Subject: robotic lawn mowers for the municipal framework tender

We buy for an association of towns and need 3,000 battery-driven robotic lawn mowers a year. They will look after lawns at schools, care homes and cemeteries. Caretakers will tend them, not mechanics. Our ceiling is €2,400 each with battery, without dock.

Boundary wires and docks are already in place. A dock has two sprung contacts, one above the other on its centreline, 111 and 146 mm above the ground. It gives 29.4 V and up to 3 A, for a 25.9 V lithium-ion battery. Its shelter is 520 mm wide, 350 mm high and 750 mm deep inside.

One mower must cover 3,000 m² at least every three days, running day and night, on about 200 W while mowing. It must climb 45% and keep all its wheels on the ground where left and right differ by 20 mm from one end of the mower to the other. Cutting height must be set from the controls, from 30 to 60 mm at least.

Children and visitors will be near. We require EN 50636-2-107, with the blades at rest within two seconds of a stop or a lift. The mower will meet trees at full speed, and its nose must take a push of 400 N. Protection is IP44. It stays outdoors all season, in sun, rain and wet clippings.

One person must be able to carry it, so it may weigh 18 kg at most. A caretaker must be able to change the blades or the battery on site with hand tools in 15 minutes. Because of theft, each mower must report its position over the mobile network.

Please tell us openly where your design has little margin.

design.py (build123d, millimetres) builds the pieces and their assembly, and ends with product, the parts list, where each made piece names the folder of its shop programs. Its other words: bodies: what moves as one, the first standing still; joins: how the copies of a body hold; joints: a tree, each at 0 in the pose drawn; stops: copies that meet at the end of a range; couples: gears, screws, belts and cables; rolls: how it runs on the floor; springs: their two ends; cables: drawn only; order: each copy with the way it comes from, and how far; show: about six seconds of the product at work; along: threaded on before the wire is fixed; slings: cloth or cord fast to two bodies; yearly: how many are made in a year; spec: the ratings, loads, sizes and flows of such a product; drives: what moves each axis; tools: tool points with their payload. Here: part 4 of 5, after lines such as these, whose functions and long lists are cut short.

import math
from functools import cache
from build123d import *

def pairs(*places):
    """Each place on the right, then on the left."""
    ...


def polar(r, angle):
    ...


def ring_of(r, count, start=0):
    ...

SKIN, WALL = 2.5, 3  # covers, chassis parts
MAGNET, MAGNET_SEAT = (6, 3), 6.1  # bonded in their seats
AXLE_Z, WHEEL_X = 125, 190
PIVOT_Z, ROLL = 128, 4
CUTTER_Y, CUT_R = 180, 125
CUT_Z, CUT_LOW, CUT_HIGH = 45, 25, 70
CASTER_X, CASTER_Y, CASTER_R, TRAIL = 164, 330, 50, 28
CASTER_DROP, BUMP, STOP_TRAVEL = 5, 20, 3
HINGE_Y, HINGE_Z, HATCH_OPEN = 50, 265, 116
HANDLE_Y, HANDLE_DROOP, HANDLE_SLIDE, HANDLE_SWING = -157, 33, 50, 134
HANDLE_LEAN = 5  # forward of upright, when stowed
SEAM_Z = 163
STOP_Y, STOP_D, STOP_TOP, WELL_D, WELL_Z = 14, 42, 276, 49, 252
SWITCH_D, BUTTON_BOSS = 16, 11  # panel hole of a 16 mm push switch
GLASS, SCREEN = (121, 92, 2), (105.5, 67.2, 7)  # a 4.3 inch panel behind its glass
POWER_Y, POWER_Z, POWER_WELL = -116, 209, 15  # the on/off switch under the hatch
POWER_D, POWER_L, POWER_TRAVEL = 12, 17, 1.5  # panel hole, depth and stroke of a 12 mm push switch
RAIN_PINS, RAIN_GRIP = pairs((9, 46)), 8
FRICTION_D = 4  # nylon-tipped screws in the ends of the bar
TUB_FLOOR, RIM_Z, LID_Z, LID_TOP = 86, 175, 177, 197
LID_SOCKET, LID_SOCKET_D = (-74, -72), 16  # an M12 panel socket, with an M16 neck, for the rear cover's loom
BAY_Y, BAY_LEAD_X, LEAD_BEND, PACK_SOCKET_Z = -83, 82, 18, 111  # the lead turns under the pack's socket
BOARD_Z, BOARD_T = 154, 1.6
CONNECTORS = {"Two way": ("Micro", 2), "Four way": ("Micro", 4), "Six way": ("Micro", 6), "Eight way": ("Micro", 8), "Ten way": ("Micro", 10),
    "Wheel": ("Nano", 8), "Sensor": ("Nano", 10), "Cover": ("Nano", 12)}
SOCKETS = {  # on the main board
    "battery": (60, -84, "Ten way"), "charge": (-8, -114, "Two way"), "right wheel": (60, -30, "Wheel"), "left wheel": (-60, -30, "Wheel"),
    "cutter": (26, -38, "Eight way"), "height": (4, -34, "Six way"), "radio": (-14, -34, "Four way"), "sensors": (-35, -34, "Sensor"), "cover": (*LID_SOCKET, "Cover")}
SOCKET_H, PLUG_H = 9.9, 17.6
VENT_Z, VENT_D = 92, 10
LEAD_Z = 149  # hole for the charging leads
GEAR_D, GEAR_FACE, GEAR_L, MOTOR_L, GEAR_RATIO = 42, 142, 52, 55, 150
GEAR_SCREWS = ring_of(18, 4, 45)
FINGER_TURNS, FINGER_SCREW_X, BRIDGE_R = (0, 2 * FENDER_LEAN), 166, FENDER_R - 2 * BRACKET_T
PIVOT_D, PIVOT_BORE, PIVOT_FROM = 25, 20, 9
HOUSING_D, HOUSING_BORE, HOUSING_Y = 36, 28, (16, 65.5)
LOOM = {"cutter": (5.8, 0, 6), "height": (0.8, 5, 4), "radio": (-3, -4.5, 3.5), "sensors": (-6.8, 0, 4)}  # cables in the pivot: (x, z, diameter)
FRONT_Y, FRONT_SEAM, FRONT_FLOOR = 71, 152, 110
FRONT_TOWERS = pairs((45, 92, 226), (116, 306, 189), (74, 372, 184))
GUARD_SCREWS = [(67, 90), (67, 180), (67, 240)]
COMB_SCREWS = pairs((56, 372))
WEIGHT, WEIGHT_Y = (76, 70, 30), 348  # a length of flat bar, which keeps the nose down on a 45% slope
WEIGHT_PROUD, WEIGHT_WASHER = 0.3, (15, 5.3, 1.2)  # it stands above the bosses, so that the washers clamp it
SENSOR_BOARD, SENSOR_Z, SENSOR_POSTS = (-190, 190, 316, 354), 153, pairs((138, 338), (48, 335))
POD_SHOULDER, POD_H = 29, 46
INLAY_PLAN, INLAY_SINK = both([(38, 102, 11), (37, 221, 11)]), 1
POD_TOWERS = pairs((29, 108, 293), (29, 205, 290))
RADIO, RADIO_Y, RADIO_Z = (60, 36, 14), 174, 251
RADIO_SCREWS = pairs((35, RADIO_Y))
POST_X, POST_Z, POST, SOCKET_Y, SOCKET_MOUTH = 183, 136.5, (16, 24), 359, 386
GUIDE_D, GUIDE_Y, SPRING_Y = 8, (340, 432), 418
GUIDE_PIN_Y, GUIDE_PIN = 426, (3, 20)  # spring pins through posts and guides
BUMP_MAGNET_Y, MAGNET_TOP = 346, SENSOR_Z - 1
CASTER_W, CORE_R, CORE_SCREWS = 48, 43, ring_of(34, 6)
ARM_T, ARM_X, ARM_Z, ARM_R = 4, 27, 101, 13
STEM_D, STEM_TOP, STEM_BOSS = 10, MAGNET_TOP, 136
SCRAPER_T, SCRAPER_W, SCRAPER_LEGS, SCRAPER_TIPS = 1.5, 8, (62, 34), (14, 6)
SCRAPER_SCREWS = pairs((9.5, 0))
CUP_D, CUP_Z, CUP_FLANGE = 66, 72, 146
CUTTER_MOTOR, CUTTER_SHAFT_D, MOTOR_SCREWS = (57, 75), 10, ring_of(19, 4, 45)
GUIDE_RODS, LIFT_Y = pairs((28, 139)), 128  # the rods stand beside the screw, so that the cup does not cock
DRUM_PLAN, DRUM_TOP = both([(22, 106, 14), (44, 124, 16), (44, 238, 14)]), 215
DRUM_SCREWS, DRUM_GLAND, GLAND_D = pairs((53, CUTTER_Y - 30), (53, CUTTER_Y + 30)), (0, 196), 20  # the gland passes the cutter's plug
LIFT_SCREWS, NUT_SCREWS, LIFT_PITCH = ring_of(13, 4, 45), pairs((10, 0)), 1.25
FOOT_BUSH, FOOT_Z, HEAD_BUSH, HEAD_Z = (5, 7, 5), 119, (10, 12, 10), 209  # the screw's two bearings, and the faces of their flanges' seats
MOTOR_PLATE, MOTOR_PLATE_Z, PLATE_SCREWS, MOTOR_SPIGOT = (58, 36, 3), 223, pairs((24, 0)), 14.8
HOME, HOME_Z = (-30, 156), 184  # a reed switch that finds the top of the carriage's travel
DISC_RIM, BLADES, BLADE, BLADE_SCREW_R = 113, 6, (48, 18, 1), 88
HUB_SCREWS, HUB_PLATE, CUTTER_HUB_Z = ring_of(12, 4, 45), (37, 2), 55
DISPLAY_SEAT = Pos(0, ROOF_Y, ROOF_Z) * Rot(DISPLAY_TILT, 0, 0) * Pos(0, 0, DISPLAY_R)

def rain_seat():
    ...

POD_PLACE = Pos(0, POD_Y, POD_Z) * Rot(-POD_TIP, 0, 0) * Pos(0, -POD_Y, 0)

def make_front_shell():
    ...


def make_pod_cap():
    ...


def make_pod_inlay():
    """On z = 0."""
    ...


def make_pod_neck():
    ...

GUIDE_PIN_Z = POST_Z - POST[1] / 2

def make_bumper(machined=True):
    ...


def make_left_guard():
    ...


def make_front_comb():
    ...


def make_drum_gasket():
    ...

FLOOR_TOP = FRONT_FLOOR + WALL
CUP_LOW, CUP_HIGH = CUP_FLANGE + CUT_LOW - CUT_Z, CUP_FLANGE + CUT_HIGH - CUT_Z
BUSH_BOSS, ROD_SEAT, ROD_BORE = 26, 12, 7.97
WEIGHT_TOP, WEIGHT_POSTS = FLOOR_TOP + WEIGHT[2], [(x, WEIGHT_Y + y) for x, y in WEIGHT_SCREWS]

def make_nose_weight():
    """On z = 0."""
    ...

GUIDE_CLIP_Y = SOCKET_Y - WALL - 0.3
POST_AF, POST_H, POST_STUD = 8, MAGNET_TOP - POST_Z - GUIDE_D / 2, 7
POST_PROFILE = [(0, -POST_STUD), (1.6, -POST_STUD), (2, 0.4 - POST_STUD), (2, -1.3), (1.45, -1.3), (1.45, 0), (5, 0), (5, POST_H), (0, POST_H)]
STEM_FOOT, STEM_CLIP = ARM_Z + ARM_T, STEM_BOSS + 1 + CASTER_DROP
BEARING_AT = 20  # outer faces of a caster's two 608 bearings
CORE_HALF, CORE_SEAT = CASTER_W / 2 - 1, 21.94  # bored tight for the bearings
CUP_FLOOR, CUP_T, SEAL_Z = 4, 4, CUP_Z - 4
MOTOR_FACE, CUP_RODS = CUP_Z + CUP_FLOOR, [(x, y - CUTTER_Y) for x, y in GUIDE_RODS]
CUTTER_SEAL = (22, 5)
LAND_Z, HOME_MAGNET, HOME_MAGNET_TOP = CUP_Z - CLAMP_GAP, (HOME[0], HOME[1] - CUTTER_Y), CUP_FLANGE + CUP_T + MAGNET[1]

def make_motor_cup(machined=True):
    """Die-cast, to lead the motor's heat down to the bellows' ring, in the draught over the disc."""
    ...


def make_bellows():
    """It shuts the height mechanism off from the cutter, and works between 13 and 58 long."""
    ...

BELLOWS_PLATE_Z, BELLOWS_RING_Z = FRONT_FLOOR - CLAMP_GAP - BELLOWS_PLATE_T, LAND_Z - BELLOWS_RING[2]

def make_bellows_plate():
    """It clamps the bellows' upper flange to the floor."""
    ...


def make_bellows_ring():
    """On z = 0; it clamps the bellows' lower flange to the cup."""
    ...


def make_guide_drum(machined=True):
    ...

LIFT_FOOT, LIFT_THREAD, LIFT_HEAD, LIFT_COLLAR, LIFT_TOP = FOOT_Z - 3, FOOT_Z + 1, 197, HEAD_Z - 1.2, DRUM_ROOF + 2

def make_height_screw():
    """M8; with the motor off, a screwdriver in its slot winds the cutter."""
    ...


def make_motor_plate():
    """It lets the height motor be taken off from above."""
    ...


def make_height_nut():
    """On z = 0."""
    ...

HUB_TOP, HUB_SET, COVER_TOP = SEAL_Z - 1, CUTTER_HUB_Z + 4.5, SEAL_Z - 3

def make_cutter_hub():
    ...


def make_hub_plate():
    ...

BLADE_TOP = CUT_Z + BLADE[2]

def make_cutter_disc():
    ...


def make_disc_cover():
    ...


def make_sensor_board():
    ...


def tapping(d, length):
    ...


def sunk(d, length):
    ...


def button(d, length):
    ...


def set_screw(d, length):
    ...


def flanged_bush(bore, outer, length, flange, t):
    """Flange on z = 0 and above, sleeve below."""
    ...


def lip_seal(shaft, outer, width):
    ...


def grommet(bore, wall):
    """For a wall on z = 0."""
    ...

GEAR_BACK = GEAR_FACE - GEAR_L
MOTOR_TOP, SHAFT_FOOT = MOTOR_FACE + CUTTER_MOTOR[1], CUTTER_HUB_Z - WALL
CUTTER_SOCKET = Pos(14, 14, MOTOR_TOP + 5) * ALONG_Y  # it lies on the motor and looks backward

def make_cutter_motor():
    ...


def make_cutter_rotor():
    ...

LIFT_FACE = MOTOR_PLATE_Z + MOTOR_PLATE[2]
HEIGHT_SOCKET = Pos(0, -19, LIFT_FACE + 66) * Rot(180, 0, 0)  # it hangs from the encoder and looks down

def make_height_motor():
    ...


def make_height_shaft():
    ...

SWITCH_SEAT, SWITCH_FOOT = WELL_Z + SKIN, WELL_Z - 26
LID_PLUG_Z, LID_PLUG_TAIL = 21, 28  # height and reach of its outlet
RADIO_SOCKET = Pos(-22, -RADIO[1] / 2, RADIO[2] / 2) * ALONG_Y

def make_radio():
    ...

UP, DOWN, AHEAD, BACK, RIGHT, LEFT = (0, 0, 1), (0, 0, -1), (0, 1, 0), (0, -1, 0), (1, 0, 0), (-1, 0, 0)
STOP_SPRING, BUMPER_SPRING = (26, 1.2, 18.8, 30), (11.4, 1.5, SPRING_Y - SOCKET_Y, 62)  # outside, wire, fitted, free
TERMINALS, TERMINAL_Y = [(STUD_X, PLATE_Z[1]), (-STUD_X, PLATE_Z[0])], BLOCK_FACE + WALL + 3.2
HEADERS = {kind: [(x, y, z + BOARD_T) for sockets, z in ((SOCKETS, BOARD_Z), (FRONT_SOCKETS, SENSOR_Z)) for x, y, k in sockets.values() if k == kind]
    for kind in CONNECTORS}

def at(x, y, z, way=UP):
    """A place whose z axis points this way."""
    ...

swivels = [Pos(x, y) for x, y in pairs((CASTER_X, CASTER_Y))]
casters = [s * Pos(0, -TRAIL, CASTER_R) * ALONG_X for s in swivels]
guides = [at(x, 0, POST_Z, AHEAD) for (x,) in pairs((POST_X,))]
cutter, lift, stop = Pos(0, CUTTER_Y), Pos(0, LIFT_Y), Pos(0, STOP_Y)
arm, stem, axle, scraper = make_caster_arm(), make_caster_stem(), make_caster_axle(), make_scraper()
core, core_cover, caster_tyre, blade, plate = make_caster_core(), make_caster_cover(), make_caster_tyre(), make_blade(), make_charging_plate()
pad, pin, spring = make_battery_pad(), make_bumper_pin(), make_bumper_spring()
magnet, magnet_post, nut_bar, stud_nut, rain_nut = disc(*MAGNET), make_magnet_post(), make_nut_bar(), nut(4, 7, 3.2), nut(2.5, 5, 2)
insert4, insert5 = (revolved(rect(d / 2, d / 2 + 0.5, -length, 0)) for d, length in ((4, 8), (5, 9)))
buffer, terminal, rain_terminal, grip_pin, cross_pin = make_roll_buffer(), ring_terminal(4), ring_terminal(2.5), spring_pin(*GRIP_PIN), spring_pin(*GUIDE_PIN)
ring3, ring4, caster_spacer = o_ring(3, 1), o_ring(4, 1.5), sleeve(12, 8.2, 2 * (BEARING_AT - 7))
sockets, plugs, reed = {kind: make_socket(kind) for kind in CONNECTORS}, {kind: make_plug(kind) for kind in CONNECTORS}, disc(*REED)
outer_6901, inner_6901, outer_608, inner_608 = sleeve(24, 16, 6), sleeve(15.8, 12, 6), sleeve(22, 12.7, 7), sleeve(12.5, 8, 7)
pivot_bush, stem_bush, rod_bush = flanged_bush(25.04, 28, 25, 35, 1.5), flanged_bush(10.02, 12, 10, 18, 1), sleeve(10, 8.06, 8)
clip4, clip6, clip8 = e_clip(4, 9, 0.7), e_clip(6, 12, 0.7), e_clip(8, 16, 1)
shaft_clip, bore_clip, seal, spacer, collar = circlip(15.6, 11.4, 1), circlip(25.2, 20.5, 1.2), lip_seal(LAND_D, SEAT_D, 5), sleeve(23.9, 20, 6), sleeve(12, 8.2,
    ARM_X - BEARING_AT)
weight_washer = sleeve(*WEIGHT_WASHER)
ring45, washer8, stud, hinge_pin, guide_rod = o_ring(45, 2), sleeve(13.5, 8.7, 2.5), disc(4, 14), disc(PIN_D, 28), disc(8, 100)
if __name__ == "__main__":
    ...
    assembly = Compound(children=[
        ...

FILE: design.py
        make_left_guard(),  # Left guard-1
        *[at(x, y, FRONT_FLOOR - WALL, DOWN) * tapping(4.2, 13) for x, y in pairs(*GUARD_SCREWS)],  # Guard screw
        make_front_comb(),  # Front comb-1
        *[at(x, y, FRONT_FLOOR - WALL, DOWN) * tapping(4.2, 13) for x, y in COMB_SCREWS],  # Comb screw
        make_bumper(),  # Bumper-1
        *[g * pin for g in guides],  # Bumper pin
        *[g * Pos(0, 0, SOCKET_Y) * spring for g in guides],  # Bumper spring
        *[g * Pos(0, 0, GUIDE_CLIP_Y - 0.7) * Rot(0, 0, 90) * clip6 for g in guides],  # Bumper clip
        *[Pos(x, GUIDE_PIN_Y, GUIDE_PIN_Z) * cross_pin for (x,) in pairs((POST_X,))],  # Cross pin
        *[Pos(x, BUMP_MAGNET_Y, MAGNET_TOP - POST_H) * magnet_post for (x,) in pairs((POST_X,))],  # Magnet post
        *[Pos(x, BUMP_MAGNET_Y, MAGNET_TOP - MAGNET[1]) * magnet for (x,) in pairs((POST_X,))],  # Bumper magnet
        *[s * at(0, 0, z, way) * stem_bush for s in swivels for z, way in ((FRONT_FLOOR, DOWN), (STEM_BOSS, UP))],  # Stem bush
        *[s * stem for s in swivels],  # Caster stem
        *[s * Pos(0, 0, STEM_CLIP + 0.1) * clip8 for s in swivels],  # Stem clip
        *[s * Pos(0, 0, STEM_TOP - MAGNET[1]) * magnet for s in swivels],  # Stem magnet
        *[s * arm for s in swivels],  # Caster arm
        *[s * at(0, 0, ARM_Z, DOWN) * button(6, 12) for s in swivels],  # Stem screw
        *[c * axle for c in casters],  # Caster axle
        *[c * Pos(0, 0, -ARM_X) * collar for c in casters],  # Axle collar
        *[c * Pos(0, 0, 7 - BEARING_AT) * caster_spacer for c in casters],  # Caster spacer
        *[c * place * scraper for c in casters for place in (Pos(0, 0, ARM_X + ARM_T), Pos(0, 0, -ARM_X) * Rot(180, 0, 0))],  # Scraper
        *[c * Pos(0, 0, ARM_X + ARM_T + SCRAPER_T) * button(5, 16) for c in casters],  # Arm screw
        *[c * Pos(x, y, ARM_X + ARM_T + SCRAPER_T) * button(3, 6) for c in casters for x, y in SCRAPER_SCREWS],  # Scraper screw
        *[c * at(0, 0, -ARM_X - SCRAPER_T, DOWN) * button(5, 12) for c in casters],  # Collar screw
        *[c * Pos(0, 0, z) * outer_608 for c in casters for z in (BEARING_AT - 7, -BEARING_AT)],  # Caster bearing outer
        *[c * Pos(0, 0, z) * inner_608 for c in casters for z in (BEARING_AT - 7, -BEARING_AT)],  # Caster bearing inner
        *[c * core for c in casters],  # Caster core
        *[c * caster_tyre for c in casters],  # Caster tyre
        *[c * Pos(0, 0, CORE_HALF - SKIN) * core_cover for c in casters],  # Caster cover
        *[c * Pos(x, y, CORE_HALF) * sunk(2.9, 9.5) for c in casters for x, y in CORE_SCREWS],  # Caster screw
        Pos(0, WEIGHT_Y, FLOOR_TOP) * make_nose_weight(),  # Nose weight-1
        *[at(x, y, WEIGHT_TOP) * weight_washer for x, y in WEIGHT_POSTS],  # Weight washer
        *[at(x, y, WEIGHT_TOP + WEIGHT_WASHER[2]) * tapping(4.2, 13) for x, y in WEIGHT_POSTS],  # Weight screw
        Pos(0, 0, SENSOR_Z) * make_sensor_board(),  # Sensor board-1
        *[at(x, y, SENSOR_Z + BOARD_T) * tapping(2.9, 9.5) for x, y in SENSOR_POSTS],  # Sensor board screw
        *[Pos(x, y, CUP_LOW - ROD_SEAT) * guide_rod for x, y in GUIDE_RODS],  # Guide rod
        make_guide_drum(),  # Guide drum-1
        Pos(0, 0, FLOOR_TOP) * make_drum_gasket(),  # Drum gasket-1
        Pos(*DRUM_GLAND, DRUM_TOP) * grommet(LOOM["cutter"][2], WALL),  # Drum grommet-1
        Pos(*HOME, HOME_Z) * reed,  # Home sensor-1
        cutter * make_bellows(),  # Bellows-1
        Pos(0, 0, BELLOWS_PLATE_Z) * make_bellows_plate(),  # Bellows plate-1
        cutter * Pos(0, 0, BELLOWS_RING_Z) * make_bellows_ring(),  # Bellows ring-1
        *[at(x, y, BELLOWS_PLATE_Z, DOWN) * tapping(4.2, 16) for x, y in DRUM_SCREWS],  # Drum screw
        lift * Pos(0, 0, MOTOR_PLATE_Z) * make_motor_plate(),  # Motor plate-1
        *[lift * at(x, y, LIFT_FACE) * tapping(2.9, 9.5) for x, y in PLATE_SCREWS],  # Motor plate screw
        lift * make_height_motor(),  # Height motor-1
        lift * make_height_shaft(),  # Height shaft-1
        lift * HEIGHT_SOCKET * plugs["Six way"],  # Height plug-1
        *[lift * at(x, y, MOTOR_PLATE_Z, DOWN) * button(3, 8) for x, y in LIFT_SCREWS],  # Height motor screw
        lift * make_height_screw(),  # Height screw-1
        lift * Pos(0, 0, FOOT_Z) * flanged_bush(FOOT_BUSH[0] + 0.02, *FOOT_BUSH[1:], 11, 1),  # Foot bush-1
        lift * at(0, 0, HEAD_Z, DOWN) * stem_bush,  # Head bush-1
        lift * Pos(0, 0, CUP_FLANGE - WALL) * make_height_nut(),  # Height nut-1
        *[lift * at(x, y, CUP_FLANGE - WALL, DOWN) * button(3, 10) for x, y in NUT_SCREWS],  # Nut screw
        cutter * make_motor_cup(),  # Motor cup-1
        Pos(*HOME, HOME_MAGNET_TOP - MAGNET[1]) * magnet,  # Home magnet-1
        *[Pos(x, y, z) * rod_bush for z in (CUP_FLANGE + 0.2, CUP_FLANGE + BUSH_BOSS - 8.2) for x, y in GUIDE_RODS],  # Rod bush
        cutter * Pos(0, 0, SEAL_Z) * lip_seal(CUTTER_SHAFT_D, *CUTTER_SEAL),  # Cutter seal-1
        cutter * make_cutter_motor(),  # Cutter motor-1
        cutter * make_cutter_rotor(),  # Cutter rotor-1
        cutter * CUTTER_SOCKET * plugs["Eight way"],  # Cutter plug-1
        *[cutter * at(x, y, BELLOWS_RING_Z, DOWN) * button(4, 12) for x, y in MOTOR_SCREWS],  # Cutter motor screw
        cutter * make_cutter_hub(),  # Cutter hub-1
        cutter * at(14, 0, HUB_SET, RIGHT) * set_screw(5, 10),  # Hub set screw-1
        cutter * make_cutter_disc(),  # Cutter disc-1
        cutter * make_disc_cover(),  # Disc cover-1
        *[cutter * Rot(0, 0, 360 / BLADES * k) * Pos(0, 0, CUT_Z) * blade for k in range(BLADES)],  # Blade
        *[cutter * at(x, y, CUT_Z - SKIN, DOWN) * button(4, 10) for x, y in ring_of(BLADE_SCREW_R, BLADES)],  # Blade screw
        *[cutter * at(x, y, BLADE_TOP, DOWN) * insert4 for x, y in ring_of(BLADE_SCREW_R, BLADES)],  # Blade insert
        cutter * Pos(0, 0, SHAFT_FOOT - HUB_PLATE[1]) * make_hub_plate(),  # Hub plate-1
        *[cutter * at(x, y, SHAFT_FOOT - HUB_PLATE[1], DOWN) * button(5, 12) for x, y in HUB_SCREWS],  # Hub screw
        cutter * at(0, 0, SHAFT_FOOT - HUB_PLATE[1], DOWN) * button(4, 10),  # Shaft screw-1
        make_front_shell(),  # Front shell-1
        *[at(x, y, z - WALL, DOWN) * tapping(4.2, 13) for x, y, z in FRONT_TOWERS],  # Front shell screw
        Pos(0, RADIO_Y, RADIO_Z) * make_radio(),  # Radio module-1
        Pos(0, RADIO_Y, RADIO_Z) * RADIO_SOCKET * plugs["Four way"],  # Radio plug-1
        *[at(x, y, RADIO_Z + 2) * tapping(2.9, 9.5) for x, y in RADIO_SCREWS],  # Radio screw
        make_pod_neck(),  # Pod neck-1
        make_pod_cap(),  # Pod cap-1
        POD_PLACE * Pos(0, 0, POD_H - INLAY_SINK) * make_pod_inlay(),  # Pod inlay-1
        *[at(x, y, z - WALL, DOWN) * tapping(4.2, 13) for x, y, z in POD_TOWERS],  # Pod screw
    ])


# ---------------------------------------------------------------- product


def some(name, *numbers):
    return [f"{name}-{n}" for n in numbers]


def every(name, count):
    return some(name, *range(1, count + 1))


def on_side(side, *names):
    """The copies on the right (1) or left (2); a name stands alone, or with its count on one side."""
    counted = [(n, 1) if isinstance(n, str) else n for n in names]
    return [f"{name}-{(side - 1) * count + k + 1}" for name, count in counted for k in range(count)]


def made(material, finish, *names, **more):
    return {n: {"folder": n.lower().replace(" ", "_"), "material": material, "finish": finish, **more} for n in names}


def bought(what, *names, **more):
    return {n: {"bought": what, **more} for n in names}


def locked(size, *names):
    return bought(f"{size} with locking patch", *names, finish=STAINLESS)


def thread(male, d, pitch, start, end):
    return {"male": male, "d": d, "pitch": pitch, "from": list(start), "to": list(end)}


def put(copies, way=UP, travel=30):
    return {"put": [copies] if isinstance(copies, str) else copies, "from": list(way), "travel": travel}


def led_in(copy, *moves):
    """A piece that comes in round a corner; the moves run from its place outward."""
    return {"put": [copy], "path": [list(move) for move in moves]}


def group(name, first, *steps):
    return {"group": name, "steps": [{"put": [first] if isinstance(first, str) else first}, *steps]}


def plug_in(socket):
    return socket.replace("socket", "plug")


REAR_HEADERS, FRONT_HEADERS = ([f"{kind} socket-{k}" for kind, places in HEADERS.items() for k, (_, y, _) in enumerate(places, 1) if y * side > 0] for side in (-1, 1))
WHITE, BROWN, BLACK, GREY = "#f2f3f4 plastic", "#9b765a plastic", "#1d1e21 plastic", "#34373d plastic"
STAINLESS, RUBBER = "stainless steel", "black rubber"
GEARMOTOR = "planetary gearbox 42 mm 150:1 with brushless motor 24 V 36 W and Hall sensors"
CUTTER_DRIVE = "brushless motor 57 mm 24 V 120 W 2800 rpm with Hall sensors, thermal cut-out and sealed bearings"
HEIGHT_DRIVE = "DC motor 32 mm 24 V 3 W with gearhead, encoder and a shaft with two flats, 100 rpm"
STOP_SWITCH = "push switch 16 mm, two break contacts, 30 V 1 A, IP67"
POWER_SWITCH = "latching push switch 12 mm, on/off, 36 V 2 A, IP67"
REED_SWITCH = "reed switch 6 x 19 mm, one make contact, 10 W 0.5 A, IP67"
SIDES = ((1, "right", RIGHT, LEFT), (2, "left", LEFT, RIGHT))


def connector(kind, part):
    family, ways = CONNECTORS[kind]
    return f"{family}-Fit connector, {part}, {ways} ways, {8.5 if family == 'Micro' else 6.5} A"


def plug_of(kind, *names):
    return bought(connector(kind, "latching plug"), *names, finish=BLACK, material="PA6", grams=0.15 * CONNECTORS[kind][1] + 0.3)


PIECES = {
    **made("ASA", WHITE, "Rear shell", "Front shell", "Pod cap"),
    **made("ASA", BROWN, "Hatch", "Pod inlay"),
    **made("ASA", "#b9bcc4 paint", "Trim"),
    **made("ASA", BLACK, "Stop surround", "Hub cap"),
    **made("PC-ABS", GREY, "Bumper"),
    **made("PC", "#d01f26 plastic", "Stop button"),
    **made("PP", GREY, "Fender"),
    **made("PP-GF30", BLACK, "Rear tub", "Inner lid", "Battery cover", "Front chassis", "Front comb"),
    **made("PP-GF30", GREY, "Right guard", "Left guard"),
    **made("PA6-GF30", GREY, "Handle grip"),
    **made("PA6-GF30", BLACK, "Contact block", "Hinge block", "Rim", "Tyre ring", "Caster core", "Caster cover", "Guide drum", "Cutter disc", "Disc cover"),
    **made("rubber NR", RUBBER, "Tyre", "Caster tyre"),
    **made("rubber EPDM", RUBBER, "Pod neck", "Loom grommet", "Bellows"),
    **made("foam", "black foam", "Lid gasket", "Battery gasket", "Block gasket", "Drum gasket", "Battery pad"),
    **made("aluminium A380", "aluminium", "Drive flange", "Pivot housing"),
    **made("aluminium A380", "black paint", "Motor cup"),
    **made("aluminium 6061-T6", "aluminium", "Hub insert", "Cutter hub"),
    **made("aluminium 6061-T6", "black anodised aluminium", "Handle bar"),
    **made("stainless steel 303", STAINLESS, "Wheel shaft", "Handle rod", "Bumper pin", "Caster stem", "Caster axle"),
    **made("stainless steel 303", STAINLESS, "Height screw", threads=[thread(True, 8, LIFT_PITCH, (0, 0, LIFT_THREAD), (0, 0, LIFT_HEAD - 3))]),
    **made("brass C360", "brass", "Height nut", threads=[thread(False, 8, LIFT_PITCH, (0, 0, 0), (0, 0, 13))]),
    **made("brass C360", "brass", "Magnet post", threads=[thread(True, 4, 0.7, (0, 0, -POST_STUD), (0, 0, POST_PROFILE[3][1]))]),
    **made("stainless steel 304", STAINLESS, "Charging plate", "Right bracket", "Left bracket", "Pivot tube", "Pivot plate", "Caster arm", "Scraper", "Hub plate",
        "Nut bar", "Bellows plate", "Bellows ring", "Motor plate"),
    **made("stainless steel 304", STAINLESS, "Stop spring", "Bumper spring"),
    **made("stainless steel 420", STAINLESS, "Blade"),
    **made("mild steel S235", "black paint", "Wheel disc"),
    **made("mild steel S235", "zinc steel", "Nose weight"),
    **made("FR4", "green", "Main board", "Sensor board"),
    **bought(GEARMOTOR, "Gearbox", finish="steel", grams=270, threads=[thread(False, 3, 0.5, (x, y, GEAR_FACE), (x, y, GEAR_FACE - 10)) for x, y in GEAR_SCREWS]),
    **bought(GEARMOTOR, "Planet carrier", finish="steel", grams=130),
    **bought(GEARMOTOR, "Wheel motor", finish="aluminium", grams=230),
    **bought(GEARMOTOR, "Wheel rotor", finish="steel", grams=70),
    **bought(CUTTER_DRIVE, "Cutter motor", finish="black paint", grams=560,
        threads=[thread(False, 4, 0.7, (x, y, MOTOR_FACE), (x, y, MOTOR_FACE + 9)) for x, y in MOTOR_SCREWS]),
    **bought(CUTTER_DRIVE, "Cutter rotor", finish="steel", grams=240, threads=[thread(False, 4, 0.7, (0, 0, SHAFT_FOOT), (0, 0, SHAFT_FOOT + 10))]),
    **bought(HEIGHT_DRIVE, "Height motor", finish="steel", grams=160, threads=[thread(False, 3, 0.5, (x, y, LIFT_FACE), (x, y, LIFT_FACE + 7)) for x,
        y in LIFT_SCREWS]),
    **bought(HEIGHT_DRIVE, "Height shaft", finish="steel", grams=15),
    **bought(STOP_SWITCH, "Stop switch", finish=STAINLESS, grams=14, threads=[thread(True, SWITCH_D, 1, (0, 0, SWITCH_SEAT), (0, 0, SWITCH_SEAT - 14))]),
    **bought(STOP_SWITCH, "Stop plunger", finish=BLACK, grams=2, threads=[thread(True, 4, 0.7, (0, 0, STOP_TOP - BUTTON_BOSS), (0, 0, STOP_TOP - BUTTON_BOSS + 7))]),
    **bought("panel nut M16x1", "Switch nut", finish="brass", grams=3, threads=[thread(False, SWITCH_D, 1, (0, 0, 0), (0, 0, 3))]),
    **bought(POWER_SWITCH, "Power switch", finish=BLACK, grams=5, threads=[thread(True, POWER_D, 0.75, (0, 0, 0), (0, 0, -7))]),
    **bought(POWER_SWITCH, "Power button", finish=BLACK, grams=1),
    **bought("panel nut M12x0.75", "Power switch nut", finish="brass", grams=1, threads=[thread(False, POWER_D, 0.75, (0, 0, 0), (0, 0, 2))]),
    **bought(REED_SWITCH, "Handle sensor", "Home sensor", finish=BLACK, grams=2),
    **bought("M12 connector, panel socket with flying lead, 12 ways, 30 V 1.5 A, IP67", "Lid socket", finish="brass", grams=16,
        threads=[thread(True, LID_SOCKET_D, 1.5, (0, 0, 0), (0, 0, -10)), thread(True, 12, 1, (0, 0, 4), (0, 0, 13))]),
    **bought("M12 connector, angled plug, 12 ways, 30 V 1.5 A, IP67", "Lid plug", finish=BLACK, grams=14, threads=[thread(False, 12, 1, (0, 0, 6), (0, 0, 13))]),
    **bought("panel nut M16x1.5", "Lid socket nut", finish="brass", grams=3, threads=[thread(False, LID_SOCKET_D, 1.5, (0, 0, 0), (0, 0, 3))]),
    **bought("lithium-ion battery pack 25.9 V 7.5 Ah with protection board and thermistor", "Battery", finish="#2458b8 plastic", grams=1150),
    **bought("4.3 inch touch display module 5 V 1.5 W, serial, with bonded cover glass", "Display", finish="#0c0d10 plastic", grams=120),
    **bought("GNSS, GSM and Bluetooth module 5 V 2 W with antennas", "Radio module", finish=BLACK, grams=45),
    **bought("membrane vent M10x1", "Vent plug", finish="#2c55c4 plastic", material="PA6", grams=1, threads=[thread(True, VENT_D, 1, (0, 0, 0), (0, 0, -8))]),
    **bought("lock nut M10x1", "Vent nut", finish=BLACK, material="PA6", grams=0.4, threads=[thread(False, VENT_D, 1, (0, 0, 0), (0, 0, 4))]),
    **bought("slit grommet for a 6 mm cable in a 20 mm hole", "Drum grommet", finish=RUBBER, material="rubber EPDM", grams=3),
    **bought("ball bearing 6901-2RS", "Wheel bearing outer", finish="steel", material="steel", grams=7),
    **bought("ball bearing 6901-2RS", "Wheel bearing inner", finish="steel", material="steel", grams=4),
    **bought("ball bearing 608-2RS", "Caster bearing outer", finish="steel", material="steel", grams=8),
    **bought("ball bearing 608-2RS", "Caster bearing inner", finish="steel", material="steel", grams=4),
    **bought("spacer ring 20 x 24 x 6", "Bearing spacer", finish="steel", material="steel", grams=6),
    **bought("spacer sleeve 12.2 x 15 x 6", "Inner spacer", finish="steel", material="steel", grams=3),
    **bought("spacer sleeve 8.2 x 12 x 7", "Axle collar", finish=STAINLESS, material="stainless steel", grams=3),
    **bought("spacer sleeve 8.2 x 12 x 26", "Caster spacer", finish=STAINLESS, material="stainless steel", grams=12),
    **bought("flanged polymer bush 25 x 28 x 25", "Pivot bush", finish=GREY, material="acetal (POM)", grams=5),
    **bought("flanged polymer bush 10 x 12 x 10", "Stem bush", "Head bush", finish=GREY, material="acetal (POM)", grams=1),
    **bought("flanged polymer bush 5 x 7 x 5", "Foot bush", finish=GREY, material="acetal (POM)", grams=0.2),
    **bought("polymer sleeve bush 8 x 10 x 8", "Rod bush", finish=GREY, material="acetal (POM)", grams=0.3),
    **bought("ground stainless shaft 8 h6 x 100", "Guide rod", finish=STAINLESS, material="stainless steel", grams=39),
    **bought("shaft seal 15 x 24 x 5 NBR", "Wheel seal", finish=RUBBER, material="rubber NBR", grams=3),
    **bought("shaft seal 10 x 22 x 5 NBR", "Cutter seal", finish=RUBBER, material="rubber NBR", grams=3),
    **bought("ORING 45x2", "Pad ring"), **bought("ORING 24x2", "Pivot ring"), **bought("ORING 10x1", "Vent ring"),
    **bought("ORING 4x1.5", "Stud ring"), **bought("ORING 3x1", "Screw ring"), **bought("ORING 16x1", "Lid socket ring"),
    **bought("circlip DIN 471 12", "Shaft circlip", finish="blackened steel", material="spring steel", grams=0.6, flexible=True),
    **bought("circlip DIN 472 24", "Bore circlip", finish="blackened steel", material="spring steel", grams=1, flexible=True),
    **bought("circlip DIN 471 24", "Pivot circlip", finish="blackened steel", material="spring steel", grams=2, flexible=True),
    **bought("shim washer 24 x 35 x 1.4", "Pivot washer", finish="steel", material="steel", grams=5),  # chosen to leave 0.1 to 0.3 of end play
    **bought("DIN6799 4", "Rod clip", finish=STAINLESS), **bought("DIN6799 6", "Bumper clip"), **bought("DIN6799 8", "Stem clip"),
    **bought("MAGNET 6x3", "Bumper magnet", "Stem magnet", "Home magnet", "Handle magnet"),
    **bought("MAGNET 10x3", "Catch magnet"), **bought("MAGNET 10x1", "Hatch magnet"),
    **bought("spring pin ISO 8752 2 x 10", "Grip pin", finish=STAINLESS, material="stainless steel", grams=0.2),
    **bought("spring pin ISO 8752 3 x 20", "Cross pin", finish=STAINLESS, material="stainless steel", grams=0.7),
    **bought("push-in rubber buffer 10 x 3 for a 4 mm hole", "Roll buffer", finish=RUBBER, material="rubber EPDM", grams=0.3),
    **bought("ring terminal M4 for 1 mm2", "Ring terminal", finish="tin", material="copper", grams=0.8),
    **bought("ring terminal M2.5 for 0.25 mm2", "Rain terminal", finish="tin", material="copper", grams=0.3),
    **bought("set screw M4x8 with nylon tip", "Friction screw", finish=STAINLESS, material="stainless steel", grams=0.7,
        threads=[thread(True, FRICTION_D, 0.7, (0, 0, 0), (0, 0, -7))]),
    **{f"{kind} socket": {"bought": connector(kind, "upright header"), "finish": BLACK, "grams": 0.15 * ways + 0.2} for kind, (_, ways) in CONNECTORS.items()},
    **{name: piece for kind in CONNECTORS for name, piece in plug_of(kind, f"{kind} plug").items()},
    **plug_of("Ten way", "Battery plug"), **plug_of("Eight way", "Cutter plug"), **plug_of("Six way", "Height plug"), **plug_of("Four way", "Radio plug"),
    **bought("INSERT M5x9", "Pad insert"), **bought("INSERT M4x8", "Rim insert", "Blade insert", "Button insert"),
    **bought("STUD M4x14", "Plate stud"), **bought("ISO4032 M4", "Plate nut", "Terminal nut"), **bought("ISO4032 M2.5", "Rain nut"),
    **bought("wedge lock washer pair M8, 8.7 x 13.5 x 2.5", "Wheel washer", finish=STAINLESS, material="stainless steel", grams=1.5),
    **bought("wide washer ISO 7093, 5.3 x 15 x 1.2", "Weight washer", finish=STAINLESS, material="stainless steel", grams=1.5),
    **bought("knurled pin 3 x 28", "Hinge pin", finish=STAINLESS, material="stainless steel", grams=1.5),
    **bought("TAPPING 2.2x9.5", "Trim screw", finish=STAINLESS),
    **bought("TAPPING 2.9x9.5", "Main board screw", "Sensor board screw", "Hinge screw", "Radio screw", "Motor plate screw", finish=STAINLESS),
    **bought("TAPPING 3.5x13", "Block screw", "Lid screw", finish=STAINLESS),
    **bought("TAPPING 4.2x13", "Cover screw", "Rear shell screw", "Front shell screw", "Guard screw", "Comb screw", "Pod screw", "Weight screw", finish=STAINLESS),
    **bought("TAPPING 4.2x16", "Drum screw", finish=STAINLESS),
    **bought("countersunk screw for plastics 3.5x10", "Disc screw", finish=STAINLESS, material="stainless steel", grams=0.7,
        threads=[thread(True, 3.5, -1.6, (0, 0, -1.75), (0, 0, -10))]),
    **bought("countersunk screw for plastics 2.9x9.5", "Caster screw", finish=STAINLESS, material="stainless steel", grams=0.5,
        threads=[thread(True, 2.9, -1.3, (0, 0, -1.45), (0, 0, -9.5))]),
    **locked("ISO7380 M2.5x12", "Rain electrode"), **locked("ISO7380 M3x6", "Fender screw", "Scraper screw"), **locked("ISO7380 M3x8", "Height motor screw"),
    **locked("ISO7380 M3x10", "Nut screw"), **locked("ISO4762 M3x16", "Gearbox screw"), **locked("ISO7380 M4x8", "Bracket middle screw"),
    **locked("ISO7380 M4x10", "Blade screw", "Shaft screw"), **locked("ISO7380 M4x12", "Cutter motor screw"), **locked("ISO7380 M4x35", "Ring screw"),
    **locked("ISO7380 M5x12", "Flange screw", "Housing screw", "Collar screw", "Hub screw"), **locked("ISO7380 M5x16", "Bracket screw", "Pivot screw", "Arm screw"),
    **locked("ISO7380 M6x12", "Stem screw"), **locked("ISO4026 M5x10", "Hub set screw"),

    **locked("ISO7380 M8x20", "Wheel bolt"),
}

BODIES = {
    "rear body": ["Rear tub-1"],
    "front body": [
        "Front chassis-1", "Pivot tube-1", "Pivot plate-1", "Loom grommet-1", "Pivot washer-1", "Pivot circlip-1", *every("Pivot screw", 4), *every("Nut bar", 2),
        "Right guard-1", "Left guard-1", *every("Guard screw", 6), "Front comb-1", *every("Comb screw", 2), *every("Stem bush", 4), *every("Bumper spring", 2),
        "Nose weight-1", *every("Weight washer", 2), *every("Weight screw", 2),
        "Sensor board-1", *FRONT_HEADERS, *map(plug_in, FRONT_HEADERS), *every("Sensor board screw", 4), *every("Guide rod", 2), "Guide drum-1", "Drum gasket-1",
        "Drum grommet-1", *every("Drum screw", 4), "Bellows-1", "Bellows plate-1", "Foot bush-1", "Head bush-1", "Home sensor-1", "Motor plate-1",
        *every("Motor plate screw", 2), "Height motor-1", "Height plug-1", *every("Height motor screw", 4), "Front shell-1", *every("Front shell screw", 6),
        "Radio module-1", "Radio plug-1", *every("Radio screw", 2), "Pod neck-1", "Pod cap-1", "Pod inlay-1", *every("Pod screw", 4)],
    "carriage": ["Motor cup-1", *every("Rod bush", 4), "Height nut-1", *every("Nut screw", 2), "Home magnet-1", "Cutter seal-1", "Cutter motor-1", "Cutter plug-1",
        "Bellows ring-1", *every("Cutter motor screw", 4)],
    "cutter": ["Cutter rotor-1", "Cutter hub-1", "Hub set screw-1", "Cutter disc-1", "Disc cover-1", *every("Blade", 6), *every("Blade screw", 6),
        *every("Blade insert", 6), "Hub plate-1", *every("Hub screw", 4), "Shaft screw-1"],
    "height screw": ["Height screw-1", "Height shaft-1"],
    "bumper": ["Bumper-1", *every("Bumper pin", 2), *every("Cross pin", 2), *every("Bumper clip", 2), *every("Magnet post", 2), *every("Bumper magnet", 2)],
    "hatch": ["Hatch-1", "Hatch magnet-1"],
    "stop button": ["Stop button-1", "Button insert-1", "Stop plunger-1"],
    "power button": ["Power button-1"],
    "handle bar": ["Handle bar-1", *every("Friction screw", 2)],
    "handle": ["Handle grip-1", "Handle magnet-1", *every("Handle rod", 2), *every("Grip pin", 2), *every("Rod clip", 2)],
}

JOINS = [
    # Inserts, here and in the rims, are melted in with a hot tip
    *[[i, "Rear tub-1", "press"] for i in every("Pad insert", 12)],
    *[[i, "Disc cover-1", "press"] for i in every("Blade insert", 6)], ["Button insert-1", "Stop button-1", "press"],
    *[[f"Plate stud-{k + 1}", f"Charging plate-{k // 2 + 1}", "press"] for k in range(4)],
    *[[c, "Rear tub-1", "snap"] for c in every("Roll buffer", 2)],
    *[[c, "Battery-1", "glue"] for c in every("Battery pad", 2)], ["Block gasket-1", "Contact block-1", "glue"],  # self-adhesive foam
    *[[c, "Main board-1", "solder"] for c in REAR_HEADERS], *[[c, "Sensor board-1", "solder"] for c in FRONT_HEADERS],
    *[[plug_in(c), c, "snap"] for c in (*REAR_HEADERS, *FRONT_HEADERS)], ["Battery plug-1", "Battery-1", "snap"],
    ["Cutter plug-1", "Cutter motor-1", "snap"], ["Height plug-1", "Height motor-1", "snap"], ["Radio plug-1", "Radio module-1", "snap"],
    *[[c, "Rear shell-1", "glue"] for c in ("Display-1", "Catch magnet-1", "Handle sensor-1")], ["Hatch magnet-1", "Hatch-1", "glue"],
    ["Handle magnet-1", "Handle grip-1", "glue"], ["Home magnet-1", "Motor cup-1", "glue"], ["Home sensor-1", "Guide drum-1", "glue"],
    *[[b, "Pivot housing-1", "press"] for b in every("Pivot bush", 2)],
    ["Pivot tube-1", "Pivot plate-1", "weld"],  # a TIG fillet inside the plate's bore
    ["Loom grommet-1", "Pivot tube-1", "press"], ["Head bush-1", "Guide drum-1", "press"],
    *[[c, "Front chassis-1", "press"] for c in (*every("Stem bush", 4), *every("Guide rod", 2), "Foot bush-1")],
    *[[c, "Motor cup-1", "press"] for c in (*every("Rod bush", 4), "Cutter seal-1")],
    ["Drum gasket-1", "Guide drum-1", "glue"], ["Pod inlay-1", "Pod cap-1", "glue"], ["Pod neck-1", "Front shell-1", "glue"],
]

DROOP, HANDLE_UP = polar(1, HANDLE_DROOP), 90 + HANDLE_DROOP + HANDLE_LEAN
JOINTS = [
    {"name": "body roll", "type": "hinge", "on": "rear body", "moves": "front body", "at": [0, sum(HOUSING_Y) / 2, PIVOT_Z], "axis": list(AHEAD),
        "range": [-ROLL, ROLL], "holds_by": "load", "lifted": True},
    {"name": "cutting height", "type": "slide", "on": "front body", "moves": "carriage", "at": [0, CUTTER_Y, CUP_FLANGE], "axis": list(UP),
        "range": [CUT_LOW - CUT_Z, CUT_HIGH - CUT_Z]},
    {"name": "height screw", "type": "hinge", "on": "front body", "moves": "height screw", "at": [0, LIFT_Y, HEAD_Z], "axis": list(UP)},
    {"name": "cutter", "type": "hinge", "on": "carriage", "moves": "cutter", "at": [0, CUTTER_Y, MOTOR_FACE], "axis": list(UP)},
    {"name": "bumper", "type": "slide", "on": "front body", "moves": "bumper", "at": [0, SOCKET_MOUTH, POST_Z], "axis": list(BACK), "range": [0, BUMP]},
    # Two magnets keep the hatch shut; open, it leans past centre on the pod
    {"name": "hatch", "type": "hinge", "on": "rear body", "moves": "hatch", "at": [0, HINGE_Y, HINGE_Z], "axis": list(LEFT), "range": [0, HATCH_OPEN],
        "holds_by": "hand"},
    {"name": "stop button", "type": "slide", "on": "rear body", "moves": "stop button", "at": [0, STOP_Y, SWITCH_SEAT], "axis": list(DOWN),
        "range": [0, STOP_TRAVEL]},
    {"name": "power button", "type": "slide", "on": "rear body", "moves": "power button", "at": [0, POWER_Y, POWER_Z], "axis": list(DOWN),
        "range": [0, POWER_TRAVEL], "holds_by": ["Power switch-1", "Power button-1"]},
    {"name": "handle swing", "type": "hinge", "on": "rear body", "moves": "handle bar", "at": [0, HANDLE_Y, SEAM_Z], "axis": list(LEFT), "range": [0, HANDLE_SWING],
        "holds_by": "hand"},
    {"name": "handle slide", "type": "slide", "on": "handle bar", "moves": "handle", "at": [0, HANDLE_Y, SEAM_Z], "axis": [0, *DROOP], "range": [0, HANDLE_SLIDE],
        "after": {"handle swing": HANDLE_UP}, "holds_by": ["Friction screw-1", "Handle rod-1"]},
]

STOPS = [
    {"joint": "body roll", "at": ROLL, "between": ["Front chassis-1", "Roll buffer-2"]},
    {"joint": "body roll", "at": -ROLL, "between": ["Front chassis-1", "Roll buffer-1"]},
    {"joint": "cutting height", "at": CUT_LOW - CUT_Z, "between": ["Motor cup-1", "Front chassis-1"]},
    {"joint": "cutting height", "at": CUT_HIGH - CUT_Z, "between": ["Motor cup-1", "Guide drum-1"]},
    {"joint": "bumper", "at": 0, "between": ["Bumper clip-1", "Front chassis-1"]},
    {"joint": "bumper", "at": BUMP, "between": ["Bumper-1", "Front chassis-1"]},
    {"joint": "hatch", "at": 0, "between": ["Hatch-1", "Trim-1"]},
    {"joint": "hatch", "at": HATCH_OPEN, "between": ["Hatch-1", "Pod cap-1"]},
    {"joint": "stop button", "at": 0, "between": ["Stop plunger-1", "Stop switch-1"]},
    {"joint": "stop button", "at": STOP_TRAVEL, "between": ["Stop plunger-1", "Stop switch-1"]},
    *[{"joint": "power button", "at": end, "between": ["Power button-1", "Power switch-1"]} for end in (0, POWER_TRAVEL)],
    {"joint": "handle swing", "at": 0, "between": ["Handle rod-1", "Rear tub-1"]},
    {"joint": "handle swing", "at": HANDLE_SWING, "between": ["Handle rod-1", "Rear shell-1"]},
    {"joint": "handle slide", "at": 0, "between": ["Rod clip-1", "Handle bar-1"]},
    {"joint": "handle slide", "at": HANDLE_SLIDE, "between": ["Handle grip-1", "Handle bar-1"]},
]

COUPLES = [{"follows": "height screw", "drive": "cutting height", "ratio": -360 / LIFT_PITCH, "between": ["Height screw-1", "Height nut-1"]}]

# Wheels: 0.06 N m x 150 x 0.7 at 38 rpm. Height: 0.25 N m on an M8 screw at 100 rpm.
DRIVES = [
    {"joint": "cutter", "by": ["Cutter motor-1", "Cutter rotor-1"], "rated": 0.4, "peak": 0.8, "speed": 2800 * 6},
    {"joint": "cutting height", "by": ["Height motor-1", "Height shaft-1"], "rated": 200, "peak": 400, "speed": 2},
]

SPRINGS = [{"copy": "Stop spring-1", "from": ["rear body", [0, STOP_Y, SWITCH_SEAT]], "to": ["stop button", [0, STOP_Y, SWITCH_SEAT + STOP_SPRING[2]]]}]
FIT_DRIVES, FIT_CASTERS, FIT_WHEELS = [], [], []

for n, hand, out, inward in SIDES:
    sign = out[0]
    wheel, fork, roller = f"{hand} wheel", f"{hand} caster", f"{hand} caster wheel"
    one = {name: f"{name}-{n}" for name in PIECES}
    outer, inner = on_side(n, ("Wheel bearing outer", 2)), on_side(n, ("Wheel bearing inner", 2))
    small_outer, small_inner = on_side(n, ("Caster bearing outer", 2)), on_side(n, ("Caster bearing inner", 2))
    tyres, scrapers, bracket = on_side(n, ("Tyre", 2)), on_side(n, ("Scraper", 2)), f"{hand.title()} bracket-1"
    BODIES[wheel] = on_side(n, "Rim", "Hub insert", ("Rim insert", 8), ("Tyre", 2), "Tyre ring", ("Ring screw", 8), "Wheel disc", ("Disc screw", 8), "Wheel washer",
        "Wheel bolt", "Hub cap", "Wheel shaft", "Inner spacer", "Shaft circlip", "Planet carrier") + inner
    BODIES[f"{hand} rotor"] = [one["Wheel rotor"]]
    BODIES[fork] = on_side(n, "Caster stem", "Stem clip", "Stem magnet", "Caster arm", "Stem screw", "Caster axle", "Axle collar", "Caster spacer", "Arm screw",
        ("Scraper screw", 2), "Collar screw") + scrapers + small_inner
    BODIES[roller] = on_side(n, "Caster core", "Caster tyre", "Caster cover", ("Caster screw", 6)) + small_outer
    # The bearings' inner rings are a light push fit, held endwise by a shoulder and a clip or screw
    JOINS += [
        *[[c, one["Drive flange"], "press"] for c in (*outer, one["Wheel seal"])], *[[c, one["Wheel shaft"], "press"] for c in inner],
        *[[c, one["Rim"], "press"] for c in on_side(n, ("Rim insert", 8))], [one["Hub cap"], one["Rim"], "snap"], [one["Rim"], one["Hub insert"], "overmould"],
        *[[c, one["Caster core"], "press"] for c in small_outer], *[[c, one["Caster axle"], "press"] for c in small_inner],
        # A bumper magnet is bonded with its north pole up, as its Hall switch answers to one pole only
        [one["Stem magnet"], one["Caster stem"], "glue"], [one["Bumper magnet"], one["Magnet post"], "glue"], [one["Bumper pin"], "Bumper-1", "press"],
        [one["Handle rod"], "Handle grip-1", "press"], [one["Hinge pin"], one["Hinge block"], "press"],
        [one["Grip pin"], one["Handle rod"], "press"], [one["Cross pin"], one["Bumper pin"], "press"],
    ]
    JOINTS += [
        {"name": wheel, "type": "hinge", "on": "rear body", "moves": wheel, "at": [sign * WHEEL_X, 0, AXLE_Z], "axis": list(LEFT)},
        {"name": f"{hand} rotor", "type": "hinge", "on": "rear body", "moves": f"{hand} rotor", "at": [sign * GEAR_BACK, 0, AXLE_Z], "axis": list(LEFT)},
        # The swivel turns without end
        {"name": fork, "type": "turn-slide", "on": "front body", "moves": fork, "at": [sign * CASTER_X, CASTER_Y, FRONT_FLOOR], "axis": list(DOWN),
        "range": {"slide": [0, CASTER_DROP], "turn": [-180, 180]}, "holds_by": "load", "lifted": True},
        {"name": roller, "type": "hinge", "on": fork, "moves": roller, "at": [sign * CASTER_X, CASTER_Y - TRAIL, CASTER_R], "axis": list(LEFT)},
    ]
    STOPS += [
        {"joint": f"{fork}.slide", "at": 0, "between": [one["Caster stem"], f"Stem bush-{2 * n - 1}"]},
        {"joint": f"{fork}.slide", "at": CASTER_DROP, "between": [one["Stem clip"], f"Stem bush-{2 * n}"]},
    ]
    COUPLES += [{"follows": f"{hand} rotor", "drive": wheel, "ratio": GEAR_RATIO, "between": [one["Wheel rotor"], one["Planet carrier"]], "unit": True}]
    DRIVES += [{"joint": wheel, "by": [one["Wheel motor"], one["Wheel rotor"]], "rated": 6, "peak": 15, "speed": 230}]
    SPRINGS += [{"copy": one["Bumper spring"], "from": ["front body", [sign * POST_X, SOCKET_Y, POST_Z]], "to": ["bumper", [sign * POST_X, SPRING_Y, POST_Z]]}]
    FIT_DRIVES += [
        put(some("Pad insert", *range(4 * n - 3, 4 * n + 1)), out), put(one["Pad ring"], out),
        group(f"{hand} drive", one["Drive flange"], put([outer[0], inner[0]], out), put(on_side(n, "Bearing spacer", "Inner spacer"), out),
              put([outer[1], inner[1]], out), put(one["Bore circlip"], out), put(one["Wheel seal"], out), put(one["Wheel shaft"], out, 45), put(one["Shaft circlip"], inward),
              put(on_side(n, ("Screw ring", 4)), inward),
              put(on_side(n, "Gearbox", "Planet carrier", "Wheel motor", "Wheel rotor"), inward), put(on_side(n, ("Gearbox screw", 4)), out, 40)),
        put(f"@{hand} drive", out, 125), put(on_side(n, ("Flange screw", 2)), out),
    ]
    FIT_CASTERS += [
        put(f"Stem bush-{2 * n - 1}", DOWN), put(f"Stem bush-{2 * n}", UP),
        group(roller, one["Caster core"], put([small_outer[0], small_inner[0]], RIGHT), put(one["Caster spacer"], LEFT, 45),
        put([small_outer[1], small_inner[1]], LEFT), put(one["Caster tyre"], RIGHT, 60),
              put(one["Caster cover"], RIGHT), put(on_side(n, ("Caster screw", 6)), RIGHT), put(one["Caster axle"], RIGHT, 60), put(one["Axle collar"], LEFT)),
        group(fork, one["Caster arm"], put(one["Caster stem"], UP), put(one["Stem screw"], DOWN), put(one["Stem magnet"], UP), put(f"@{roller}", DOWN, 110),
              put(scrapers[0], RIGHT), put(on_side(n, "Arm screw", ("Scraper screw", 2)), RIGHT), put(scrapers[1], LEFT), put(one["Collar screw"], LEFT)),
        put(f"@{fork}", DOWN, 60), put(one["Stem clip"], LEFT, 14),
    ]
    FIT_WHEELS += [
        group(f"{hand} fender", bracket, put(one["Fender"], out),
              *(put(c, (0, *polar(1, turn - 90)), 15) for c, turn in zip(on_side(n, ("Fender screw", 2)), FINGER_TURNS))),
        put(f"@{hand} fender", out, 60),
        put(on_side(n, ("Bracket screw", 2), "Bracket middle screw"), out),
        group(wheel, one["Hub insert"], put(one["Rim"], out, 45), put(on_side(n, ("Rim insert", 8)), inward), put(one["Wheel disc"], inward),
        put(on_side(n, ("Disc screw", 8)), inward),
              put(tyres[0], out, 70), put(tyres[1], out, 40), put(one["Tyre ring"], out, 40), put(on_side(n, ("Ring screw", 8)), out, 60)),
        put(f"@{wheel}", out, 90), put(one["Wheel washer"], out, 40), put(one["Wheel bolt"], out, 50), put(one["Hub cap"], out, 40),
    ]

ORDER = [
    {"put": ["Rear tub-1"]},
    put(every("Roll buffer", 2), DOWN, 90),
    *[group(f"plate {k}", f"Charging plate-{k}", put(some("Plate stud", 2 * k - 1, 2 * k), BACK)) for k in (1, 2)],
    group("contacts", "Contact block-1", put([*every("Stud ring", 4), "Vent ring-1"], BACK), put("@plate 1", BACK), put("@plate 2", BACK),
        put(every("Plate nut", 4), AHEAD, 40),
          put(every("Ring terminal", 2), AHEAD, 40), put(every("Terminal nut", 2), AHEAD, 40), put("Vent plug-1", BACK), put("Vent nut-1", AHEAD, 40),
          put("Block gasket-1", AHEAD)),
    put("@contacts", BACK, 40), put(every("Block screw", 4), BACK, 50),
    put(some("Pad insert", 9, 10, 11, 12), AHEAD), put("Pad ring-3", AHEAD),
    group("pivot housing", "Pivot housing-1", put("Pivot bush-1", BACK), put("Pivot ring-1", AHEAD), put("Pivot bush-2", AHEAD)),
    put("@pivot housing", AHEAD, 60), put(every("Housing screw", 4), AHEAD),
    *FIT_DRIVES,
    group("pivot", "Pivot plate-1", put("Pivot tube-1", BACK)),
    group("bumper", "Bumper-1", put(every("Bumper pin", 2), BACK, 90), put(every("Cross pin", 2), DOWN, 45), put(every("Bumper spring", 2), BACK, 90)),
    group("carriage", "Motor cup-1", put(some("Rod bush", 1, 2), DOWN, 90), put(some("Rod bush", 3, 4)), put("Cutter seal-1", DOWN), put("Height nut-1", DOWN, 90),
          put(every("Nut screw", 2), DOWN, 90), put("Home magnet-1"), {**put("Height screw-1", UP, 70), "lead": LIFT_PITCH, "at": [0, LIFT_Y, LIFT_THREAD]}),
    group("height drive", ["Height motor-1", "Height shaft-1"], put("Motor plate-1", DOWN), put(every("Height motor screw", 4), DOWN)),
    group("drum", "Guide drum-1", put("Drum gasket-1", DOWN), put("Head bush-1", DOWN, 110), put("Home sensor-1", UP, 45), put("Drum grommet-1")),
    group("front cover", "Front shell-1", put("Radio module-1", UP, 50), put(every("Radio screw", 2), UP, 55), led_in("Radio plug-1", (0, -10, 0), (0, 0, 50)),
          put("Pod neck-1", UP, 60), put("Pod cap-1", UP, 45), put(every("Pod screw", 4), DOWN, 160), put("Pod inlay-1")),
    group("sensor board", "Sensor board-1", put(FRONT_HEADERS)),
    group("front body", "Front chassis-1", put("@pivot", BACK, 40), put(every("Nut bar", 2), UP, 45), put(every("Pivot screw", 4), BACK, 40),
          led_in("Loom grommet-1", (0, 24, 0), (0, 0, 120)),
          put("@bumper", AHEAD, 60), put(every("Bumper clip", 2), UP), put(every("Magnet post", 2)), put(every("Bumper magnet", 2)),
          put("Right guard-1", DOWN, 160), put("Left guard-1", DOWN, 160), put(every("Guard screw", 6), DOWN, 90), *FIT_CASTERS,
          put("Nose weight-1", UP, 90), put(every("Weight washer", 2), UP, 70), put(every("Weight screw", 2), UP, 80),
          put("@sensor board", UP, 80), put(every("Sensor board screw", 4), UP, 85), put([plug_in(c) for c in FRONT_HEADERS], UP, 75),
          put([*every("Guide rod", 2), "Foot bush-1"], UP, 120), put("@carriage", UP, 180), put(["Cutter motor-1", "Cutter rotor-1"], UP, 180),
          put("Bellows-1", DOWN, 120), put("Bellows ring-1", DOWN, 80), put(every("Cutter motor screw", 4), DOWN, 90), put("Cutter hub-1", DOWN, 80),
          put("Hub set screw-1", RIGHT), led_in("Cutter plug-1", (0, -10, 0), (0, 0, 80)),
          put("@drum", UP, 120), put("Bellows plate-1", DOWN, 120), put(every("Drum screw", 4), DOWN, 130),
          put("@height drive", UP, 40), put(every("Motor plate screw", 2), UP, 90), led_in("Height plug-1", (0, 0, -10), (0, -110, 0)),
          put("@front cover", UP, 150), put(every("Front shell screw", 6), DOWN, 240),
          put("Front comb-1", DOWN, 150), put(every("Comb screw", 2), DOWN, 90)),
    put("@front body", AHEAD, 70), put("Pivot washer-1", BACK, 10), put("Pivot circlip-1", BACK, 10),
    group("main board", "Main board-1", put(REAR_HEADERS)),
    put("@main board", UP, 90), put(every("Main board screw", 4), UP, 100), put([plug_in(c) for c in REAR_HEADERS], UP, 90),
    group("lid", "Inner lid-1", put("Lid gasket-1", DOWN), put("Lid socket ring-1"), put("Lid socket-1"), put("Lid socket nut-1", DOWN)),
    put("@lid", UP, 80), put(every("Lid screw", 12), UP, 80), put("Lid plug-1", UP, 60),
    group("handle", "Handle grip-1", put(every("Handle rod", 2), (0, *DROOP), 40), put([*every("Grip pin", 2), "Handle magnet-1"], (0, DROOP[1], -DROOP[0]), 15),
        put("Handle bar-1", (0, *DROOP), 25), put(every("Rod clip", 2), (0, DROOP[1], -DROOP[0]), 15),
          put("Friction screw-1", RIGHT), put("Friction screw-2", LEFT)),
    put("@handle", UP, 140),
    group("hatch", "Hatch-1", put("Hatch magnet-1", DOWN)), group("button", "Stop button-1", put("Button insert-1", DOWN)),
    group("rear cover", "Rear shell-1", put("Display-1", UP, 60), put(["Catch magnet-1", "Handle sensor-1"], DOWN, 60), put(["Power switch-1", "Power button-1"], UP, 90),
          put("Power switch nut-1", DOWN, 60), put("Trim-1", UP, 70), put(every("Trim screw", 8), UP, 80),
          put(every("Hinge block", 2)), put(every("Hinge screw", 2)), put("@hatch", UP, 80), put("Hinge pin-1", LEFT, 30), put("Hinge pin-2", RIGHT, 30),
          put("Stop surround-1"), put(every("Rain electrode", 2)), put(every("Rain terminal", 2), DOWN, 100), put(every("Rain nut", 2), DOWN, 100),
          put(["Stop switch-1", "Stop plunger-1"], UP, 60), put("Switch nut-1", DOWN, 100), put("Stop spring-1"), put("@button")),
    put("@rear cover", UP, 160), put(every("Rear shell screw", 4), DOWN, 240),
    *FIT_WHEELS,
    group("disc cover", "Disc cover-1", put(every("Blade insert", 6), DOWN)),
    group("disc", "Cutter disc-1", put(every("Blade", 6)), put("@disc cover"), put(every("Blade screw", 6), DOWN)),
    put("@disc", DOWN, 80), put("Hub plate-1", DOWN, 60), put([*every("Hub screw", 4), "Shaft screw-1"], DOWN, 70),
    group("battery", "Battery-1", put("Battery pad-1", DOWN), put("Battery pad-2")), put("@battery", DOWN, 150), put("Battery plug-1", DOWN, 60),
    group("battery cover", "Battery cover-1", put("Battery gasket-1")), put("@battery cover", DOWN, 90), put(every("Cover screw", 4), DOWN, 100),
]


def cable(d, *way, finish=RUBBER):
    """The way is a body's name, then the points (x, y, z, heading) that this body holds, and so on."""
    through = []
    for item in way:
        if isinstance(item, str):
            body = item
        else:
            through.append([body, list(item[:3]), list(item[3])])
    return {"d": d, "finish": finish, "through": through}


def from_plug(name, aside=0):
    """Where a lead leaves its plug on the main board."""
    x, y, _ = SOCKETS[name]
    return "rear body", (x + aside, y, BOARD_Z + BOARD_T + PLUG_H, UP)


def through_pivot(name, r):
    """A cable's diameter and its way: from a plug, over the board's edge, along a lane in the pivot's bore and up behind the drum, in bends of radius r."""
    (x, y, _), (lane, rise, d) = SOCKETS[name], LOOM[name]
    top, drop, z = BOARD_Z + BOARD_T + PLUG_H, PIVOT_FROM - 15, PIVOT_Z + rise
    return (d, *from_plug(name), ((x + lane) / 2, (y + drop) / 2, top + r, (lane - x, drop - y, 0)), (lane, drop, top, DOWN), (lane, drop, z + r, DOWN),
        (lane, drop + r, z, AHEAD),
            "front body", (lane, FRONT_Y + 3, z, AHEAD), (lane, FRONT_Y + 3 + r, z + r, UP))


def from_lid(d, aside, rise):
    """A branch of the rear cover's loom: its diameter, and where it leaves the plug on the lid."""
    return d, "rear body", (LID_SOCKET[0] + LID_PLUG_TAIL, LID_SOCKET[1] + aside, LID_TOP + LID_PLUG_Z + rise, RIGHT)


def into(place, way):
    """Where a lead enters the plug in a unit's socket."""
    return *(round(v, 2) for v in (place * Pos(0, 0, PLUG_H)).position), way


def charging_lead(x, z, colour):
    side, lane = math.copysign(1, x), math.copysign(1.5, x)
    return cable(2.4, *from_plug("charge", lane), (lane + SOCKETS["charge"][0] / 2, -122, 182, (0.45, -0.9, 0)), (lane, -130, 173, DOWN),
        (lane, -130, LEAD_Z + 8, DOWN), (lane, -138, LEAD_Z, BACK), (lane, -150, LEAD_Z, BACK),
        (lane, -165, (LEAD_Z + z) / 2, (0, -20, z - LEAD_Z)), (x - side * 14, TERMINAL_Y + 1.8, z, (side, 0, 0)), finish=colour)


DISPLAY_BACK = (DISPLAY_SEAT * Pos(-30, 0, -SCREEN[2])).position
LEAD_END, RAIN_LEAD_Z, FRONT_PLUG_Z = PACK_SOCKET_Z - PLUG_H, rain_seat() - RAIN_GRIP - 1.1, SENSOR_Z + BOARD_T + PLUG_H
